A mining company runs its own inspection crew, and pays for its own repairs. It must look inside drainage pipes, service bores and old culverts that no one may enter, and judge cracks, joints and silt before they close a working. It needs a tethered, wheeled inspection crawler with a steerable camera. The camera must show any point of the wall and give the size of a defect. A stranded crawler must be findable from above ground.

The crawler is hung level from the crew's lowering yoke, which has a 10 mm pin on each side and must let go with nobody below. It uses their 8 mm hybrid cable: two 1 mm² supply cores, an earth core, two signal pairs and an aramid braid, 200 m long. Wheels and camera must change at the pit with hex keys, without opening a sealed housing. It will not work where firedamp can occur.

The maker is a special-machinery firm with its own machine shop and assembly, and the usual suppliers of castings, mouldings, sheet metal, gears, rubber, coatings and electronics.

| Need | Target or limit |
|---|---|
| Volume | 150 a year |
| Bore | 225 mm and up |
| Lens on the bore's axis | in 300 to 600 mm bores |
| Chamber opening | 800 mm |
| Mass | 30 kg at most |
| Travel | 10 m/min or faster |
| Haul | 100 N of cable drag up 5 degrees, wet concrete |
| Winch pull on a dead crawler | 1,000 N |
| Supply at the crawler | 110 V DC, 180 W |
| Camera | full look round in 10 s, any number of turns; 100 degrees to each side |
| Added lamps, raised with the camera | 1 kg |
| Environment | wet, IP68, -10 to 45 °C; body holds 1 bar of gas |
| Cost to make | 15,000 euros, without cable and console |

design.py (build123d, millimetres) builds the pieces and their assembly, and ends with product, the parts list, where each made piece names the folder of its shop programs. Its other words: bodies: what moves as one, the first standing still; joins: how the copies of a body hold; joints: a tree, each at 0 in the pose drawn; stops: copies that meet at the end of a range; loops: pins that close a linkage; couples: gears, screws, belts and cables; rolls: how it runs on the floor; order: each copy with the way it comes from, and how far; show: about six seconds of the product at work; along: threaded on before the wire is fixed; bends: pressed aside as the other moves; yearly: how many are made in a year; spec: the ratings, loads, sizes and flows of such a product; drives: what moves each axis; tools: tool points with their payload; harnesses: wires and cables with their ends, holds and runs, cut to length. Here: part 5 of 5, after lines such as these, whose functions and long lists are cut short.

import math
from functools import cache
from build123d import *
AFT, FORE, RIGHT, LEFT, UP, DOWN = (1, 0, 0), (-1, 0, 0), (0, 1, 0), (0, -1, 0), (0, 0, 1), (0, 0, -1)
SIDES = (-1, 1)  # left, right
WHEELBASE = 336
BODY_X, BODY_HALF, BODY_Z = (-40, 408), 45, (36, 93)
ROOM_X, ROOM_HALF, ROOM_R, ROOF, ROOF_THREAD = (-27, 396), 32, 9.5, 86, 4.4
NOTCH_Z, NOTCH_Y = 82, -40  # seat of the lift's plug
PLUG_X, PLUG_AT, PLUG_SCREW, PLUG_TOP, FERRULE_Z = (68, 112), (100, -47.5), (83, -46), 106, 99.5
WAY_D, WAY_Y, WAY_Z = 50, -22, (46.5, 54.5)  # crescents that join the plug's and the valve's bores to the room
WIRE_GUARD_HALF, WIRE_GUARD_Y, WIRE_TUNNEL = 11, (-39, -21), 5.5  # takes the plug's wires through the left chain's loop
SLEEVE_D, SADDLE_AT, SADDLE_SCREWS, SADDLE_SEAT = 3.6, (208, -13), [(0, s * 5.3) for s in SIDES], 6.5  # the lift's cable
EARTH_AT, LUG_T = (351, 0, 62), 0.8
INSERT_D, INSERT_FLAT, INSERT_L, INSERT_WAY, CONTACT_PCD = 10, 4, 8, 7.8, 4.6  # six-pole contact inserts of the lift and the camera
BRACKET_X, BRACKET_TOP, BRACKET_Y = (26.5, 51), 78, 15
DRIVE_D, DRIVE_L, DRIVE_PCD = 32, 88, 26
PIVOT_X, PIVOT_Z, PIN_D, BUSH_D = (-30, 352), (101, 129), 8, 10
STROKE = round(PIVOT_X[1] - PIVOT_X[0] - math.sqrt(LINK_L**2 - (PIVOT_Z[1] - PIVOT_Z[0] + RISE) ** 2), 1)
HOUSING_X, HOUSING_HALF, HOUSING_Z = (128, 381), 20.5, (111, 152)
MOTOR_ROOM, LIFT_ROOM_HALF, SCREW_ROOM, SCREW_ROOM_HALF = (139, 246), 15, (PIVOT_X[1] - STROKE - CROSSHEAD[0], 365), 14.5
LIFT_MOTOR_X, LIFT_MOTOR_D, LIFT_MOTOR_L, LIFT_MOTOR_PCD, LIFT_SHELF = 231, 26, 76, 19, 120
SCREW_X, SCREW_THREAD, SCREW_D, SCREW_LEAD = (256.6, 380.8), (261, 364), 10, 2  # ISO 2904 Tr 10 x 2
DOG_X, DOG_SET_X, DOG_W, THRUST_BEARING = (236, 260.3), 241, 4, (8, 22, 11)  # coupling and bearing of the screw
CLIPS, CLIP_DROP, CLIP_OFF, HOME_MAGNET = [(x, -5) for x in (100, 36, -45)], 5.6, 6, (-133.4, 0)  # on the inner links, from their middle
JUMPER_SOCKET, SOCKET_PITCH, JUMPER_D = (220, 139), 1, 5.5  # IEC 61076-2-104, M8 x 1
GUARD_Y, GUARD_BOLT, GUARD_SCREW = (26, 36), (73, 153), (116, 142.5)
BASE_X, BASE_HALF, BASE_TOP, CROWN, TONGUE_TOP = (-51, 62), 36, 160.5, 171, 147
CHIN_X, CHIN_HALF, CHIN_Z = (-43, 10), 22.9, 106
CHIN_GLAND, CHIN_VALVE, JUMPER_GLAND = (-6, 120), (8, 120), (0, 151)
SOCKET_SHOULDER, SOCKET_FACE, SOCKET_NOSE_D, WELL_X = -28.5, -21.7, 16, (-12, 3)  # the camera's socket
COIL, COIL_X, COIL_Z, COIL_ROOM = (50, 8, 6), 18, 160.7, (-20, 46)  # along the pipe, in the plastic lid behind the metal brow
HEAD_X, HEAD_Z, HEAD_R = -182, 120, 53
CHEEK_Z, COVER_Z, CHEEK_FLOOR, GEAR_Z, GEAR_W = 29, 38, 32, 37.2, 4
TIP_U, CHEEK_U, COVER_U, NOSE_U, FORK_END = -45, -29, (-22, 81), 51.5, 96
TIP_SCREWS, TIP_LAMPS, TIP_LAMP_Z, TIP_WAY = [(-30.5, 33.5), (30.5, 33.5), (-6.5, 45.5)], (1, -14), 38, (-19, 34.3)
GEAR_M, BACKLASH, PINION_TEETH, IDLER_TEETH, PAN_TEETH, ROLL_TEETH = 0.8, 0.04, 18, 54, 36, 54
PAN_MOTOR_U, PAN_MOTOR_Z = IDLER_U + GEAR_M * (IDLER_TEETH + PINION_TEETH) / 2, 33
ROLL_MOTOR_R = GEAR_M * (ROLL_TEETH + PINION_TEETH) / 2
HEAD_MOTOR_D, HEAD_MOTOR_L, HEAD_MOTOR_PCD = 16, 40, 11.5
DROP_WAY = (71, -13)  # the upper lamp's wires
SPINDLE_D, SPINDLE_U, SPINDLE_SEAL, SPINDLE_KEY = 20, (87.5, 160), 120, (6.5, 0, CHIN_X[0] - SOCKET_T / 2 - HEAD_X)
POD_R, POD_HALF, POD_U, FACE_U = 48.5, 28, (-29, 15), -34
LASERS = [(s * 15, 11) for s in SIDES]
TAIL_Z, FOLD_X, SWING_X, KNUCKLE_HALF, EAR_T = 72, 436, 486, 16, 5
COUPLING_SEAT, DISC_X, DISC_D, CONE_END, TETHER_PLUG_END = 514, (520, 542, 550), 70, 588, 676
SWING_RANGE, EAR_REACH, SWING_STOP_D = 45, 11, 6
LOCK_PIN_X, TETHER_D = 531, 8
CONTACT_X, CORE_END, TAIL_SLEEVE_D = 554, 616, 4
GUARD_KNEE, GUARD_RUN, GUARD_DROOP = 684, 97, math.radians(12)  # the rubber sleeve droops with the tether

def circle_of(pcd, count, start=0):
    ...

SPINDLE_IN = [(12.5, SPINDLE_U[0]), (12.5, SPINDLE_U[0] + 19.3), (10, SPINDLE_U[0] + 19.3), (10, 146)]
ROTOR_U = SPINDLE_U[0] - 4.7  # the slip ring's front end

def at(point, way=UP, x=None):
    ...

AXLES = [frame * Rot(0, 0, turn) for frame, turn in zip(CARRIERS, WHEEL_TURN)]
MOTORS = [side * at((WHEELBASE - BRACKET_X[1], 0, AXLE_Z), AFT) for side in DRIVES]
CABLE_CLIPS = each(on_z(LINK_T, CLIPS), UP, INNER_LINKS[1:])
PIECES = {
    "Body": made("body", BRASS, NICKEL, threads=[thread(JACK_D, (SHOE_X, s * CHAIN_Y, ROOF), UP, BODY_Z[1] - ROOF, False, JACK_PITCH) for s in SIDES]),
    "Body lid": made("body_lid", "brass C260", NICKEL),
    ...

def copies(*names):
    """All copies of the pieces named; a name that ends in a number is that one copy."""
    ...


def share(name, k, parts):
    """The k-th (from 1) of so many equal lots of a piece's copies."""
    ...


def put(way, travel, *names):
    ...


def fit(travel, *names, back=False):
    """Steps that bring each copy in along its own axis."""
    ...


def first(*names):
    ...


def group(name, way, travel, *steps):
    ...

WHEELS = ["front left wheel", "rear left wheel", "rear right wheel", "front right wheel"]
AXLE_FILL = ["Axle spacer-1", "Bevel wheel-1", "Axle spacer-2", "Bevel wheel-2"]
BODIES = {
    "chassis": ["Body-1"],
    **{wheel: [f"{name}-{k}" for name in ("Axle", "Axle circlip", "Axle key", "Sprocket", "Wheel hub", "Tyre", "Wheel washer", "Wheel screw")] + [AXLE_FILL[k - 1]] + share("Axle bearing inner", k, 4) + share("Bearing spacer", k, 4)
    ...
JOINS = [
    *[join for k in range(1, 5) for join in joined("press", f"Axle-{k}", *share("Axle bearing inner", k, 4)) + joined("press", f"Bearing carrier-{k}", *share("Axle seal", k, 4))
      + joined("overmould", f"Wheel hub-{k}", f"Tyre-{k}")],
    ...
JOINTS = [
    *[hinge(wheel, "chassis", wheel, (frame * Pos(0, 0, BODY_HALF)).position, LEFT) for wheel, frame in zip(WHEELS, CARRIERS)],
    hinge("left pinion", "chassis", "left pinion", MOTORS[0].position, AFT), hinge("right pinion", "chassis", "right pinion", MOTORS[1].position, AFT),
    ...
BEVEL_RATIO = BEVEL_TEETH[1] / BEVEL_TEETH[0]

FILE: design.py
COUPLES = [
    {"follows": WHEELS[0], "drive": WHEELS[1], "between": ["Sprocket-1", "Sprocket-2"], "belt": "Chain-1"},
    {"follows": WHEELS[2], "drive": WHEELS[3], "between": ["Sprocket-3", "Sprocket-4"], "belt": "Chain-2"},
    {"follows": "left pinion", "drive": WHEELS[1], "ratio": BEVEL_RATIO, "between": ["Bevel pinion-1", "Bevel wheel-1"]},
    {"follows": "right pinion", "drive": WHEELS[3], "ratio": BEVEL_RATIO, "between": ["Bevel pinion-2", "Bevel wheel-2"]},
    {"follows": "lift screw", "drive": "lift", "ratio": 360 / SCREW_LEAD, "between": ["Lift screw-1", "Lift nut-1"]},
    {"follows": "rotation pinion", "drive": "head rotation", "ratio": ROLL_TEETH / PINION_TEETH, "between": ["Pinion-1", "Roll gear-1"]},
    {"follows": "idler", "drive": "pan", "ratio": -PAN_TEETH / IDLER_TEETH, "between": ["Idler gear-1", "Pan gear-1"]},
    {"follows": "pan pinion", "drive": "idler", "ratio": -IDLER_TEETH / PINION_TEETH, "between": ["Pinion-2", "Idler gear-1"]},
]


def bearing(name, k):
    return f"{name} inner-{k}", f"{name} outer-{k}"


def axle_steps(k):
    """Sprocket and wheel are held in the room while the cartridge, drawn back, is pushed home through them.
    The inboard spacer goes on after the circlip, whose lugs close to 17.9 mm on its way in."""
    out, keyed = Plane(AXLES[k - 1]).z_dir, Plane(AXLES[k - 1]).x_dir
    *stack, inboard_spacer = [step for n in (2 * k, 2 * k - 1) for step in (put(-out, 55, *bearing("Axle bearing", n)), put(-out, 45, f"Bearing spacer-{n}"))]
    cartridge = [first(f"Axle-{k}"), *stack, put(out, 45, f"Bearing carrier-{k}"), put(-out, 35, f"Carrier circlip-{k}"), inboard_spacer,
                 *[put(out, 20, seal) for seal in share("Axle seal", k, 4)], put(-out, 40, f"Carrier O-ring-{k}"), put(keyed, 20, f"Axle key-{k}")]
    drawn_back = {"aside": {copy: list(out * 30) for step in cartridge for copy in step["put"]}}
    *wheels, lowered = group(f"axle wheels {k}", DOWN, 60, first(f"Sprocket-{k}"), put(-out, 20, AXLE_FILL[k - 1]))
    return [*group(f"axle {k}", out, 60, *cartridge), *wheels, lowered | drawn_back, *fit(30, *share("Carrier screw", k, 4)), put(DOWN, 40, f"Axle circlip-{k}")]


def motor_steps(k):
    shaft = Plane(MOTORS[k - 1]).z_dir
    return [{"group": f"drive {k}", "steps": [first(f"Motor bracket-{k}"), put(-shaft, 30, *bearing("Pinion bearing", 2 * k - 1)), put(-shaft, 25, f"Pinion spacer-{k}"), put(-shaft, 15, *bearing("Pinion bearing", 2 * k)),
                                              put(-shaft, 30, f"Drive motor-{k}", f"Drive motor shaft-{k}"), *fit(40, *share("Drive motor screw", k, 2)), put(shaft, 30, f"Bevel pinion-{k}")]},
            {"put": [f"@drive {k}"], "path": [list(-shaft * 7.6), [0, 0, -60]]}, *fit(60, *share("Bracket dowel", k, 2)), *fit(60, *share("Bracket screw", k, 2))]


def trunnion_steps(k):
    return [*fit(15, f"Flange O-ring-{k}"), *fit(25, f"Trunnion-{k}"), *fit(25, *share("Trunnion screw", k, 2))]


ORDER = [
    first("Body"), {"put": copies("Wire guard"), "path": [[0, 16, 0], [0, 0, -30]]}, put(DOWN, 60, "Board spacer"),
    *group("main board", DOWN, 60, first("Main board"), put(UP, 10, "Brake resistor")), *group("supply", DOWN, 60, first("Converter"), put(DOWN, 10, "Converter spacer"), put(DOWN, 10, "Power board")),
    *fit(60, "Board screw", "Resistor screw", "Converter screw"),
    *[step for k in (1, 2) for step in group(f"tensioner {k}", DOWN, 85, first(f"Chain shoe-{k}"), put(UP, 15, f"Jack screw-{k}"), put(RIGHT, 15, f"Shoe pin-{k}"))], *fit(30, "Jack nut"),
    *[step for k in (2, 4, 1, 3) for step in axle_steps(k)], {"put": copies("Chain"), "in_place": "threaded"}, *motor_steps(1), *motor_steps(2),
    put(UP, 30, "Lift socket", "Fill valve-1"), *fit(20, "Coupling gland-1"), put(AFT, 30, "Coupling fork"), *fit(60, "Coupling screw"),
    put(AFT, 50, "Coupling knuckle"), *fit(20, "Hinge screw-1", "Hinge screw-2", "Swing stop pin"),
    *group("coupling", AFT, 40, first("Tether socket", "Coupling earth shell"), put(FORE, 40, "Coupling housing"), *fit(50, "Coupling gland-2"), put(AFT, 60, "Guard disc"), put(AFT, 60, "Guard cone"), *fit(30, "Lock pin")),
    *fit(25, "Hinge screw-3", "Hinge screw-4"), *fit(50, "Earth washer"), *fit(60, "Earth screw"),
    put(DOWN, 10, "Body seal"), *group("body lid", DOWN, 20, first("Body lid"), put(UP, 10, "Wear strip")), *fit(20, "Body lid screw"),
    *group("lift plug", UP, 40, first("Lift plug insert"), put(UP, 15, "Plug block"), put(AFT, 15, "Cable ferrule"), put(DOWN, 10, "Plug O-ring")), *fit(40, "Plug block screw"), put(UP, 15, "Cable saddle"), *fit(20, "Saddle screw"),
    *group("foot", UP, 30, first("Lift foot"), *fit(15, *share("Pivot bush", 1, 3))), *fit(40, "Foot screw"),
    *group("inner links", UP, 50, first("Slide shaft"), *group("left inner link", LEFT, 20, first("Inner link-1"), *fit(10, "Centre pin-1"), put(RIGHT, 15, "Home magnet"), put(RIGHT, 15, "Clip screw-4")),
           *group("right inner link", RIGHT, 20, first("Inner link-2"), *fit(10, "Centre pin-2"), put(LEFT, 15, "Cable clip"), put(LEFT, 15, *copies("Clip screw")[:3])), *fit(15, *share("Pivot bush", 3, 3))),
    put(LEFT, 8, "Slide rail-1"), put(RIGHT, 8, "Slide rail-2"), *fit(30, "Rail screw"), put(LEFT, 90, "Foot shaft"),
    *group("platform", UP, 60, first("Lift housing"), put(AFT, 140, "Lift screw seal"), *fit(15, "Deck dowel"),
           {"group": "lift drive", "steps": [first("Lift motor", "Lift motor shaft"), put(AFT, 20, "Lift bracket"), *fit(20, "Lift motor screw"), put(AFT, 15, "Screw coupling"), *fit(20, "Lift set screw")]},
           {"put": ["@lift drive"], "path": [[MOTOR_ROOM[1] - DOG_X[1] - 0.4, 0, 0], [0, 0, 50]]}, *fit(40, "Lift bracket screw"),
           *group("crosshead", DOWN, 35, first("Crosshead"), put(UP, 20, "Lift nut"), *fit(5, "Slide pad")), put(AFT, 140, "Lift screw"), put(AFT, 20, *bearing("Lift bearing", 1)), *fit(10, "Thrust washer"), *fit(15, "Thrust screw"),
           put(DOWN, 20, "Screw shield"), *fit(20, "Shield screw"), *[put(way, 20, f"{name}-{k}") for name in ("Slot seal", "Seal bar") for k, way in enumerate((UP, DOWN, UP, DOWN), 1)],
           *fit(20, "Seal bar screw"), put(AFT, 35, "End block"), *fit(20, "End block screw", "End side screw", "Jumper socket"),
           *group("camera base", UP, 50, first("Camera socket"), put(AFT, 45, "Camera base"), *fit(20, "Name plate", "Cable gland", "Jumper gland"),
                  *fit(20, "Fill valve-3"), put(UP, 30, "Base board"), *fit(30, "Base board screw")), *fit(30, "Deck screw")),
    *fit(25, "Pivot pin"), *fit(25, "Keeper dowel"), put(FORE, 20, "Socket plate"), *fit(20, "Socket plate screw"), *fit(8, "Centre washer", "Journal washer"),
    {"group": "left outer link", "steps": [first("Outer link-1"), *fit(10, "Pivot bush-3", "Centre bush-1")]}, {"put": ["@left outer link"], "path": [[0, -7.5, 0], [0, 0, 80]]},
    *group("right outer link", RIGHT, 30, first("Outer link-2"), *fit(10, "Pivot bush-4", "Centre bush-2")), *fit(10, "Centre cap"), *fit(20, "Centre screw"),
    put(UP, 10, "Lift lid seal"), put(UP, 20, "Lift lid"), *fit(20, "Lift lid screw"), *fit(25, "Jumper plug"),
    put(UP, 20, "Locating sonde"), put(UP, 30, "Sonde cover"), *fit(30, "Sonde cover screw"),
    put(UP, 10, "Base seal"), *group("base lid", UP, 20, first("Base lid"), put(DOWN, 15, "Locating coil")), *fit(20, "Base lid screw"),
    *group("head", FORE, 40, first("Fork"), put(UP, 30, "Cheek dowel"), put(UP, 15, "Pan seal-4"), put(UP, 15, "Pan seal-3"), put(DOWN, 30, *bearing("Pan bearing", 2)), put(DOWN, 30, "Head board"), *fit(30, "Head board screw"),
           *group("pod", UP, 100, first("Pod"), *fit(15, "Pod grommet"), *trunnion_steps(1), *trunnion_steps(2),
                  *group("zoom", AFT, 60, first("Zoom camera"), put(DOWN, 10, "Camera foot"), *fit(15, "Zoom camera screw")), *fit(20, "Camera foot screw", "Pod seal"),
                  *group("face", FORE, 20, first("Face plate"), put(AFT, 15, "Lens window", "Lamp lens", "Spot lens", "Laser window"), put(AFT, 15, "Laser", "Heat pad"), put(AFT, 15, "Lamp board"),
                         *fit(15, "Lamp board screw", "Face screw seal", "Lens ring")), *fit(20, "Face screw"),
                  put(AFT, 25, "Pod cap"), *fit(30, "Pod cap screw"), put(DOWN, 10, "Pan magnet")),
           *group("top cheek", UP, 70, first("Top cheek"), put(DOWN, 15, "Stop pin", "Wire seal", "Nose seal", "Pan seal-2"), put(DOWN, 15, "Pan seal-1"), put(DOWN, 25, "Head motor-2", "Head motor shaft-2"), *fit(25, *share("Head motor screw", 2, 2)),
                  put(UP, 20, "Pinion-2"), *fit(10, "Pinion set screw-2")), *fit(30, "Top cheek screw"),
           put(UP, 25, *bearing("Pan bearing", 1)), put(UP, 25, "Pan gear"), put(DOWN, 20, "Pan spacer"), *fit(20, "Pan circlip"), put(UP, 25, "Idler gear"), put(UP, 25, "Idler pin"),
           *group("head back", AFT, 50, first("Spindle"), put(FORE, 40, *bearing("Spindle bearing", 1)), put(FORE, 30, "Spindle circlip"),
                  put(AFT, 75, "Head back"), put(FORE, 30, "Head back circlip"), put(AFT, 45, "Spindle seal-1", "Fill valve-2"), put(AFT, 40, "Spindle seal-2"), *fit(20, "Spindle key"), put(AFT, 10, "Spindle O-ring"),
                  put(FORE, 10, "Head back O-ring"), put(FORE, 25, "Roll gear"), put(FORE, 15, *bearing("Front bearing", 1)), put(FORE, 35, "Slip ring stator", "Slip ring rotor"), put(AFT, 15, "Camera plug insert"),
                  *group("rotation drive", FORE, 25, first("Motor plate"), put(FORE, 20, "Head motor-1", "Head motor shaft-1"), *fit(20, *share("Head motor screw", 1, 2)), put(AFT, 15, "Pinion-1"),
                         *fit(10, "Pinion set screw-1")), *fit(20, "Motor plate screw")), *fit(25, "Head back screw"),
           *group("upper tip", FORE, 15, first("Tip guard upper"), put(AFT, 15, "Tip lamp-1")), *group("lower tip", FORE, 15, first("Tip guard lower"), put(AFT, 15, "Tip lamp-2")),
           *fit(25, "Tip screw", "Tip crown screw"), {"put": copies("Lead potting"), "in_place": "poured"}, *fit(25, "Cheek seal"), *fit(25, "Cheek cover"), *fit(20, "Cheek cover screw")),
    *fit(45, "Lock screw"),
    *[step for k, side, way in ((1, "left", LEFT), (2, "right", RIGHT)) for step in
      [*group(f"{side} guard", way, 20, first(f"Cable guard {side}"), put(DOWN, 10, f"Side block-{k}"), *fit(25, *share("Side block screw", k, 2))), put(way, 30, f"Side cover {side}")]],
    *fit(30, "Guard bolt", "Guard screw", "Side cover screw"),
    put(UP, 12, "Valve cap"), *fit(20, "Valve cap screw"),
    *[put(way, 20, copy) for k, side, way in ((1, "left", LEFT), (2, "right", RIGHT)) for copy in (f"Claw plate-{k}", f"Claw {side}")], *fit(25, "Claw bolt", "Claw screw"),
    *[step for k in range(1, 5) for step in group(f"wheel {k}", Plane(AXLES[k - 1]).z_dir, 40, first(f"Wheel hub-{k}"), *fit(35, f"Tyre-{k}"))], *fit(20, "Wheel washer"), *fit(35, "Wheel screw"),
    *group("tether", AFT, 45, first("Tether insert", "Tether earth shell"), put(AFT, 20, "Tether core"), put(FORE, 12, "Tether O-ring-2"), put(FORE, 12, "Tether O-ring-1"), put(AFT, 70, "Tether plug"),
           put(AFT, 20, "Bend guard")), *fit(25, "Plug lock screw"),
]


# Rails: 110 V DC at the crawler (held to 1.6 A by the controller; 2.3 A with every drive at its limit) through the tether to the power board (3.15 A fuse) and the converter;
#   the console adds the tether's drop (12 V at 200 m and 1.6 A), and the converter works from 66 to 160 V;
#   24 V, 10 A, isolated, from the converter to the main board, through a 2.5 A fuse to the lift cable and a 1 A fuse to the slip ring;
#   12, 5 and 3.3 V are made on the main board, 3.3 V on the base and head boards, 5 V on the lamp board.
# The tether's earth core is bonded to both connector shells and ends on its own screw in the body; the 24 V ground is tied to that screw,
# The console's stop button opens the 110 V, and so cuts all drives.
# Drive motors and their Hall sensors: two DRV8412 (limited to 3.4 A) on the main board, by their own leads.
#   Winched back, they feed the 24 V rail, with 2.4 A at most before the tyres slide. From 27 V a comparator, which lives on that rail,
#   switches the brake resistor across it (4 A), and the body takes the heat.
# Lift motor and its encoder: a DRV8870 on the base board, by the jumper; the screw locks itself, so there is no brake.
#   The controller reads its current, and lowers the limit from 2 A folded to 0.3 A raised, so that the head pushes a pipe's crown with under 420 N; it lowers with 0.5 A, and with 0.9 A over the last 30 mm.
#   A Hall switch under the base board sees the magnet on the inner link when the lift is folded.
# Rotation and pan motors and their encoders: two DRV8871 (limited to 0.3 A) on the head board, by their own leads.
#   A Hall switch under the head board sees the pod's magnet when the camera looks straight ahead; the tilt sensor gives the rotation's zero.
# Lamps and spots, and the lasers: a MOSFET each on the head board. Pressure and tilt sensors stand on the boards.
# Camera, spots and lasers: 5 V from the lamp board.
# The runs of the coupling and the lift are etched PTFE wires in a polyurethane sleeve, potted wire by wire where they enter a housing.
# The boards talk on a twisted CAN pair
PAIRS = [("CANH", "yellow", 0.05), ("CANL", "violet", 0.05), ("VID+", "white", 0.02), ("VID-", "blue", 0.02)]
LINE = [*PAIRS[:2], ("LINE+", "white", 0.02), ("LINE-", "blue", 0.02)]
SUPPLY, EARTH = [("+110V", "brown", 1.7), ("0V", "grey", 1.7)], [("PE", "green-yellow", 0)]
CAMERA = [("+5V", "orange", 0.55), ("GND", "black", 0.55), *PAIRS[2:], ("TX", "violet", 0.01), ("RX", "grey", 0.01)]


def bus(amps):
    return [("+24V", "red", amps), ("GND", "black", amps), *PAIRS]


def lamp_nets(amps):
    return [("+24V", "red", amps), ("LAMP-", "brown", amps)]


def motor_nets(name, amps):
    return [(name + "+", "red", amps), (name + "-", "blue", amps), ("+3V3", "orange", 0.02), ("GND", "black", 0.02), (name + "_A", "yellow", 0.01), (name + "_B", "white", 0.01)]


def drive_nets(side):
    return [*[(f"{side}_{phase}", colour, 2.1) for phase, colour in zip("UVW", ("red", "black", "white"))], ("+5V", "orange", 0.02), ("GND", "blue", 0.02),
            *[(f"{side}_H{k}", colour, 0.01) for k, colour in enumerate(("yellow", "brown", "grey"), 1)]]


def socket(board, ref, **more):
    return {"board": f"{board} board-1", "ref": ref, **more}


def end(copy, by, point, out, row=RIGHT, **more):
    return {"on": copy, "by": by, "at": list(point), "out": list(out), "row": list(row), **more}


def solder_cups(copy, x, out):
    """The two supply contacts stand in the middle of the insert, away from its shell."""
    cups = [(s * 1.5, 0) for s in SIDES] + [(a * 1.5, b * 4) for b in SIDES for a in SIDES] + [(4.5, 0)]
    return end(copy, "solder", (x, 0, TAIL_Z), out, pins={str(k): [x, y, TAIL_Z + z] for k, (y, z) in enumerate(cups, 1)})


def insert_cups(copy, point, out):
    """The six contacts of a small insert stand on a circle; plug and socket are numbered as mirror images, so that like numbers meet."""
    frame = at(point, tuple(abs(v) for v in out))
    return end(copy, "solder", point, out, pins={str(k): list((frame * Pos(cup)).position) for k, cup in enumerate(circle_of(CONTACT_PCD, 6), 1)})


def hold(point, way=AFT, **how):
    return {"at": list(point), "along": list(way), **how}


def wires(nets, a, b, size, a_pins=range(1, 9), b_pins=range(1, 9)):
    return [[net, f"{a}.{i}", f"{b}.{k}", f"{size} PTFE {colour}", amps] for i, k, (net, colour, amps) in zip(a_pins, b_pins, nets)]


def cable(kind, d, nets, a, b, a_pins=range(1, 9), b_pins=range(1, 9)):
    return {"kind": kind, "d": d, "from": a, "to": b, "cores": [[net, str(i), str(k), colour, amps] for i, k, (net, colour, amps) in zip(a_pins, b_pins, nets)]}


def twisted_pairs(nets, a, b, a_pin, b_pin):
    return [cable("2x0.05 PTFE twisted pair", 1.4, nets[k:k + 2], a, b, range(a_pin + k, 9), range(b_pin + k, 9)) for k in (0, 2)]


def lead(name, after, a, b, way, nets, size, cover="twisted", a_pins=range(1, 9), **holds):
    """A harness with two ends, wired pin to pin."""
    return {"name": name, "after": after, "ends": {"a": a, "b": b}, "holds": holds, "runs": [{"via": ["a", *way, "b"]} | ({"cover": cover} if cover else {})], "wires": wires(nets, "a", "b", size, a_pins)}


def under_roof(*across):
    """Two dabs of silicone that keep a lead off the rear bevel gears."""
    return {name: hold((x, y, ROOF - 2), FORE, by="glue", on="Body-1") for name, x, y in zip(("rear", "bracket"), (336, 294), across)}


def in_head(u, y, z):
    return [HEAD_X + u, y, HEAD_Z + z]


DROOP = Vector(math.cos(GUARD_DROOP), 0, -math.sin(GUARD_DROOP))
MOTOR_TAIL = BRACKET_X[1] + DRIVE_L
HEAD_BUS = [("+24H", "red", 0.5), *bus(0.5)[1:]]
ROLL_MOTOR_OFF = ROLL_MOTOR_R * math.sqrt(0.5)
HARNESSES = [
    # The tether runs on to the winch; its stub here moves with the coupling
    {"name": "Tether", "after": "Tether insert-1",
     "ends": {"plug": solder_cups("Tether insert-1", CONTACT_X + 10, AFT), "winch": {"by": "open", "body": "coupling", "at": [1060, 0, TETHER_D / 2], "out": list(FORE)}},
     "holds": {"potting": hold((CORE_END - 4, 0, TAIL_Z), by="Tether core-1", after="Tether core-1"),
               "sleeve": hold(Vector(GUARD_KNEE, 0, TAIL_Z) + DROOP * (GUARD_RUN - 10), DROOP, by="Bend guard-1", after="Bend guard-1")},
     "runs": [["plug", 47, "potting", 159, [GUARD_KNEE - 10, 0, TAIL_Z], "sleeve", 294.5, "winch"]],
     "cables": [cable("yellow 7x1.0 hybrid cable: three power cores, two screened twisted pairs, aramid braid", TETHER_D,
                      SUPPLY + [(net, colour + " 0.14 mm2", amps) for net, colour, amps in LINE] + EARTH, "plug", "winch")]},
    {"name": "Coupling", "after": "Tether socket-1",
     "ends": {"socket": solder_cups("Tether socket-1", CONTACT_X - 10, FORE), "supply": socket("Power", "J1", fitted_in_place=True, after="@coupling", keyed="red housing"),
              "pairs": socket("Power", "J2", fitted_in_place=True, after="@coupling"),
              "earth": end("Earth screw-1", "ring M4", EARTH_AT, AFT, DOWN, fitted_in_place=True, after="Earth screw-1")},
     "holds": {"outer": hold((COUPLING_SEAT - 10, 0, TAIL_Z), FORE, by="Coupling gland-2", after="@coupling"),
               "inner": hold((BODY_X[1] + 10, 0, TAIL_Z), FORE, by="Coupling gland-1", after="@coupling"), "fork": hold((390, 0, 60), DOWN)},
     "runs": [{"via": ["socket", 40, "outer", 89, "inner", 37, "fork"], "cover": "sleeve"}, ["fork", 31, [389, -7, 48], "supply"], ["fork", 29, [389, 6, 50], "pairs"],
              ["fork", 37, [384, 0, 52], [374, 0, 59], "earth"]],
     "wires": wires(SUPPLY, "socket", "supply", "AWG22 600 V", b_pins=(1, 3)) + wires(EARTH, "socket", "earth", "AWG22 600 V", (7,)) + wires([("PE>GND", "black", 0)], "earth", "pairs", "AWG24", b_pins=(5,)),
     "cables": twisted_pairs(LINE, "socket", "pairs", 3, 1)},
    lead("Pairs", "Converter screw-2", socket("Power", "J4"), socket("Main", "J2"), [55, [358, 16, 56], [352, 16, 68], [349, 14, 81], "rear", 45, "bracket", 80, [276, 9, 81], "side", 45, [197, 16, 66], [187, 13, 66]],
         LINE + [("GND", "black", 0.05)], "AWG26", **under_roof(12, 6), side=hold((220, 14, 69.5), FORE, tie="Drive motor-1")),
    lead("Converter", "Converter screw-2", socket("Power", "J3"), socket("Main", "J1"),
         [80, [366, 13, 43], [353, 9, 54], [351, 9, 74], "rear", 44, "bracket", 80, [270, -6, 81], "side", 50, [200, -16, 60], [191, -13, 54]], bus(6.5)[:2], "AWG18",
         **under_roof(6, 0), side=hold((220, -14.5, 69.5), FORE, tie="Drive motor-1")),
    lead("Left drive", "Bracket screw-4", end("Drive motor-1", "lead", (WHEELBASE - MOTOR_TAIL, 0, 51), FORE, pitch=1.3), socket("Main", "J3", keyed="label"), [56, [177, -6, 50]], drive_nets("L"), "AWG24", None),
    lead("Right drive", "Bracket screw-4", end("Drive motor-2", "lead", (MOTOR_TAIL, 0, 51), AFT, pitch=1.3), socket("Main", "J4", keyed="label"), [56, [158, 6, 50]], drive_nets("R"), "AWG24", None),
    lead("Lift socket", "Lift socket-1", insert_cups("Lift socket-1", (*PLUG_AT, NOTCH_Z - INSERT_L), DOWN), socket("Main", "J5", fitted_in_place=True),
         [75, [*PLUG_AT, 58], *[[PLUG_AT[0], y, sum(WAY_Z) / 2] for y in WIRE_GUARD_Y], [107, -15, 50], "tie", 45, [143, -13, 56]], [("+24F", "red", 2.3), *bus(2.3)[1:]], "AWG24", tie=hold((122, -14.5, sum(WAY_Z) / 2), tie="Drive motor-2")),
    {"name": "Lift", "after": "Lift plug insert-1",
     "ends": {"plug": insert_cups("Lift plug insert-1", (*PLUG_AT, NOTCH_Z + INSERT_L), UP), "base": socket("Base", "J1", fitted_in_place=True, after="@platform")},
     "holds": {"ferrule": hold((PLUG_X[1] + 15, PLUG_AT[1], FERRULE_Z), by="Cable ferrule-1", after="Cable ferrule-1"),
               "saddle": hold((*SADDLE_AT, BODY_Z[1] + SLEEVE_D / 2), by="Cable saddle-1", after="Cable saddle-1"),
               **{f"clip{k}": hold((place * Pos(0, -CLIP_DROP, CLIP_OFF)).position, -Plane(place).x_dir, by=f"Cable clip-{k}", after="@inner links") for k, place in enumerate(CABLE_CLIPS, 1)},
               "gland": hold((CHIN_X[1] + 10, *CHIN_GLAND), FORE, by="Cable gland-1", after="@platform")},
     "runs": [{"via": ["plug", 33, "ferrule", 92, [172, -31, 97], "saddle", 122, [265, -17, 96], [284, 0, 96], [272, 15, 96], "clip1", 64.3, "clip2", 81.3, "clip3", 122, [70, 4, 108], "gland"], "cover": "sleeve"},
              ["gland", 83, [-4, -6, 125], [-7, -10, 148], [-5, -11, 158], [2, -11.5, 161.5], "base"]],
     "wires": wires(bus(2.3)[:2], "plug", "base", "AWG24"), "cables": twisted_pairs(PAIRS, "plug", "base", 3, 3)},
    {"name": "Jumper", "after": "Jumper plug-1",
     "ends": {"base": socket("Base", "J3", fitted_in_place=True), "jacket": {"by": "strip", "body": "platform", "at": [55, *JUMPER_GLAND], "along": list(AFT)},
              "plug": end("Jumper socket-1", "M8 6", (JUMPER_SOCKET[0] - 15, -HOUSING_HALF - 5, JUMPER_SOCKET[1]), LEFT, UP, drawn="Jumper plug-1", exit=list(FORE))},
     "holds": {"gland": hold((BASE_X[1] + 10, *JUMPER_GLAND), by="Jumper gland-1")},
     "runs": [["base", 34, [37, -9, 158], "jacket", 17, "gland", 143, [100, -1, 158], [125, -8, 162], [150, -20, 158.5], [168, -25.5, 150], [187, -25.5, 142], "plug"]],
     "wires": wires(motor_nets("LIFT", 1.5), "base", "jacket", "AWG24"), "cables": [cable("6x0.2 robot cable", JUMPER_D, motor_nets("LIFT", 1.5), "jacket", "plug")]},
    lead("Lift motor", "Jumper socket-1", end("Lift motor-1", "lead", (LIFT_MOTOR_X - LIFT_MOTOR_L, 0, 135), FORE, pitch=1.2),
         end("Jumper socket-1", "solder", (JUMPER_SOCKET[0], 5 - HOUSING_HALF, JUMPER_SOCKET[1]), RIGHT, AFT, pitch=1.1),
         [51, [148, 0, 141], [160, 0, 145], "tie", 50, [212, -3, 146]], motor_nets("LIFT", 1.5), "AWG26", None, tie=hold((182, 0, 143.2), tie="Lift motor-1")),
    lead("Locating coil", "Base seal-1", end("Locating coil-1", "lead", (COIL_X - COIL[0] / 2, 0, COIL_Z + COIL[2] / 2), FORE, pitch=1), socket("Base", "J4"),
         [72, [-15, 1, 161], [-19, 10, 152], [-12, 19, 150], [2, 17, 157]], [("COIL+", "red", 0.06), ("COIL-", "black", 0.06)], "AWG28"),
    lead("Camera socket", "Camera socket-1", insert_cups("Camera socket-1", (SOCKET_FACE + INSERT_L, 0, HEAD_Z), AFT), socket("Base", "J2", fitted_in_place=True, after="Base board screw-3"),
         [66, [-4, 4, 128], [-4, 6, 148], [2, 5, 157]], HEAD_BUS, "AWG28"),
    lead("Slip ring stator", "Camera plug insert-1", end("Slip ring stator-1", "lead", in_head(SPINDLE_IN[1][1], 0, 0), AFT, pitch=0.9),
         insert_cups("Camera plug insert-1", in_head(SPINDLE_U[1] - INSERT_L, 0, 0), FORE), [56], HEAD_BUS, "AWG28"),
    lead("Slip ring rotor", "@head back", end("Slip ring rotor-1", "lead", in_head(ROTOR_U, 0, 0), FORE, pitch=0.85), socket("Head", "J1"),
         [48, in_head(77.5, 0, -8), in_head(72, -1, -29)], bus(0.5), "AWG28"),
    lead("Rotation motor", "@head back", end("Head motor-1", "lead", in_head(58.5, ROLL_MOTOR_OFF - 7, -ROLL_MOTOR_OFF), LEFT, UP, pitch=0.8), socket("Head", "J2", keyed="colour band"),
         [35, in_head(64, 8, -21), in_head(70, 9, -30)], motor_nets("ROT", 0.1), "AWG30", None),
    lead("Pan motor", "Top cheek screw-4", end("Head motor-2", "lead", in_head(PAN_MOTOR_U, 0, PAN_MOTOR_Z - HEAD_MOTOR_L), DOWN, pitch=0.8), socket("Head", "J3", keyed="colour band"),
         [45, in_head(68, -7, -19), in_head(71, -11, -30)], motor_nets("PAN", 0.1), "AWG30", None),
    lead("Upper tip lamp", "@upper tip", end("Tip lamp-1", "lead", in_head(CHEEK_U - 4.5, -17.4, 35.5), AFT, pitch=0.8), socket("Head", "J4", fitted_in_place=True),
         [34, in_head(-17, *TIP_WAY), "front", 49, "rear", 105, in_head(66, -14, 35), in_head(*DROP_WAY, 30), in_head(72, -16, 0), in_head(70, -18, -30)], lamp_nets(0.02), "AWG30", None,
         **{name: hold(in_head(u, y, CHEEK_FLOOR + 0.8), by="glue", on="Top cheek-1") for name, u, y in (("front", 0, -20), ("rear", 48, -15.5))}),
    lead("Lower tip lamp", "@lower tip", end("Tip lamp-2", "lead", in_head(CHEEK_U - 4.5, -17.4, -35.5), AFT, pitch=0.8), socket("Head", "J6", fitted_in_place=True),
         [55, *[in_head(u, TIP_WAY[0], -TIP_WAY[1]) for u in (-27, -17)]], lamp_nets(0.02), "AWG30", None),
    lead("Pod", "Pod grommet-1", socket("Lamp", "J1", after="@face"), socket("Head", "J5", fitted_in_place=True, after="@pod"),
         [52, in_head(-5, 24, -11), in_head(0, 10, -14.5), "grommet", 50, in_head(0, 0, -42), in_head(6, 0, -46.3), in_head(13, 0, -41)], lamp_nets(0.25) + CAMERA[1:] + [("LASER-", "green", 0.04)], "AWG30", None,
         grommet=hold(in_head(0, 0, -20.7), DOWN, by="Pod grommet-1")),
    lead("Camera", "@face", socket("Lamp", "J2"), end("Zoom camera-1", "JST SH 6", in_head(8, -16, -5), LEFT, UP), [40, in_head(0, -28, -6)], CAMERA[::-1], "AWG30"),
    *[lead(f"Laser {k}", "Lamp board screw-2", end(f"Laser-{k}", "lead", in_head(FACE_U + 12, y, z), AFT, pitch=1), socket("Lamp", ref), [20, in_head(-15, 1.1 * y, 7)],
           [("+5V", "orange", 0.02), ("LASER-", "black", 0.02)], "AWG30", None) for k, ref, (y, z) in zip((1, 2), ("J4", "J3"), LASERS)],
]

product = {
    "name": "Tethered wheeled inspection crawler robot",
    "yearly": 150,
    "pieces": PIECES,
    "bodies": BODIES,
    "joins": JOINS,
    "joints": JOINTS,
    "loops": [{"between": ["lift nut", "outer links"], "at": [PIVOT_X[1], 0, PIVOT_Z[1]], "axis": list(RIGHT)},
              {"between": ["chassis", "inner links"], "type": "slot", "along": list(AFT), "at": [PIVOT_X[1], 0, PIVOT_Z[0]], "axis": list(RIGHT)}],
    "couples": COUPLES,
    "stops": [{"joint": "lift", "at": 0, "between": ["Lift housing-1", "Cable saddle-1"]}, {"joint": "lift", "at": STROKE, "between": ["Crosshead-1", "Lift housing-1"]},
              {"joint": "coupling fold", "at": 0, "between": ["Coupling knuckle-1", "Coupling fork-1"]},
              *[{"joint": "coupling swing", "at": s * SWING_RANGE, "between": ["Coupling housing-1", "Swing stop pin-1"]} for s in SIDES]],
    "bends": [[lip, "Crosshead-1"] for lip in copies("Slot seal")],
    # Ratings are those of the gear motors, times the last stage's ratio, less its losses; the lift's screw gives a sixth of its work to the nut when its grease is gone (friction 0.33).
    "drives": [{"joint": WHEELS[1], "by": ["Drive motor-1", "Drive motor shaft-1"], "rated": 7, "peak": 10, "speed": 207},
               {"joint": WHEELS[3], "by": ["Drive motor-2", "Drive motor shaft-2"], "rated": 7, "peak": 10, "speed": 207},
               {"joint": "lift", "by": ["Lift motor-1", "Lift motor shaft-1"], "rated": 1300, "peak": 1600, "speed": 3},
               {"joint": "head rotation", "by": ["Head motor-1", "Head motor shaft-1"], "rated": 1.1, "peak": 1.6, "speed": 45},
               {"joint": "pan", "by": ["Head motor-2", "Head motor shaft-2"], "rated": 0.7, "peak": 1, "speed": 45}],
    "tools": [{"on": "Face plate-1", "at": [HEAD_X + FACE_U, 0, HEAD_Z], "payload_kg": 0}, {"on": "Cable guard left-1", "at": [126, -GUARD_Y[1], 148], "payload_kg": 1}],
    "rolls": {"along": list(FORE), "wheels": [[wheel, f"Tyre-{k}"] for k, wheel in enumerate(WHEELS, 1)]},
    "harnesses": HARNESSES,
    "order": ORDER,
    "show": [{"light": True, "seconds": 0.3}, {"move": {"roll": 300}, "seconds": 1.5}, {"move": {"lift": STROKE}, "seconds": 1.7}, {"move": {"pan": 90}, "seconds": 0.8},
             {"move": {"head rotation": 360}, "seconds": 2}, {"move": {"pan": 0, "lift": 0}, "seconds": 1.2}],
    "spec": {"grams": 26500, "volts": 110, "watts": 180, "ip": 68, "use": "outdoor, wet", "celsius": [-10, 45], "loads": [{"on": "Tether plug-1", "newtons": 1000, "way": list(AFT)}, {"in": "Body-1", "bar": 1}]},
}
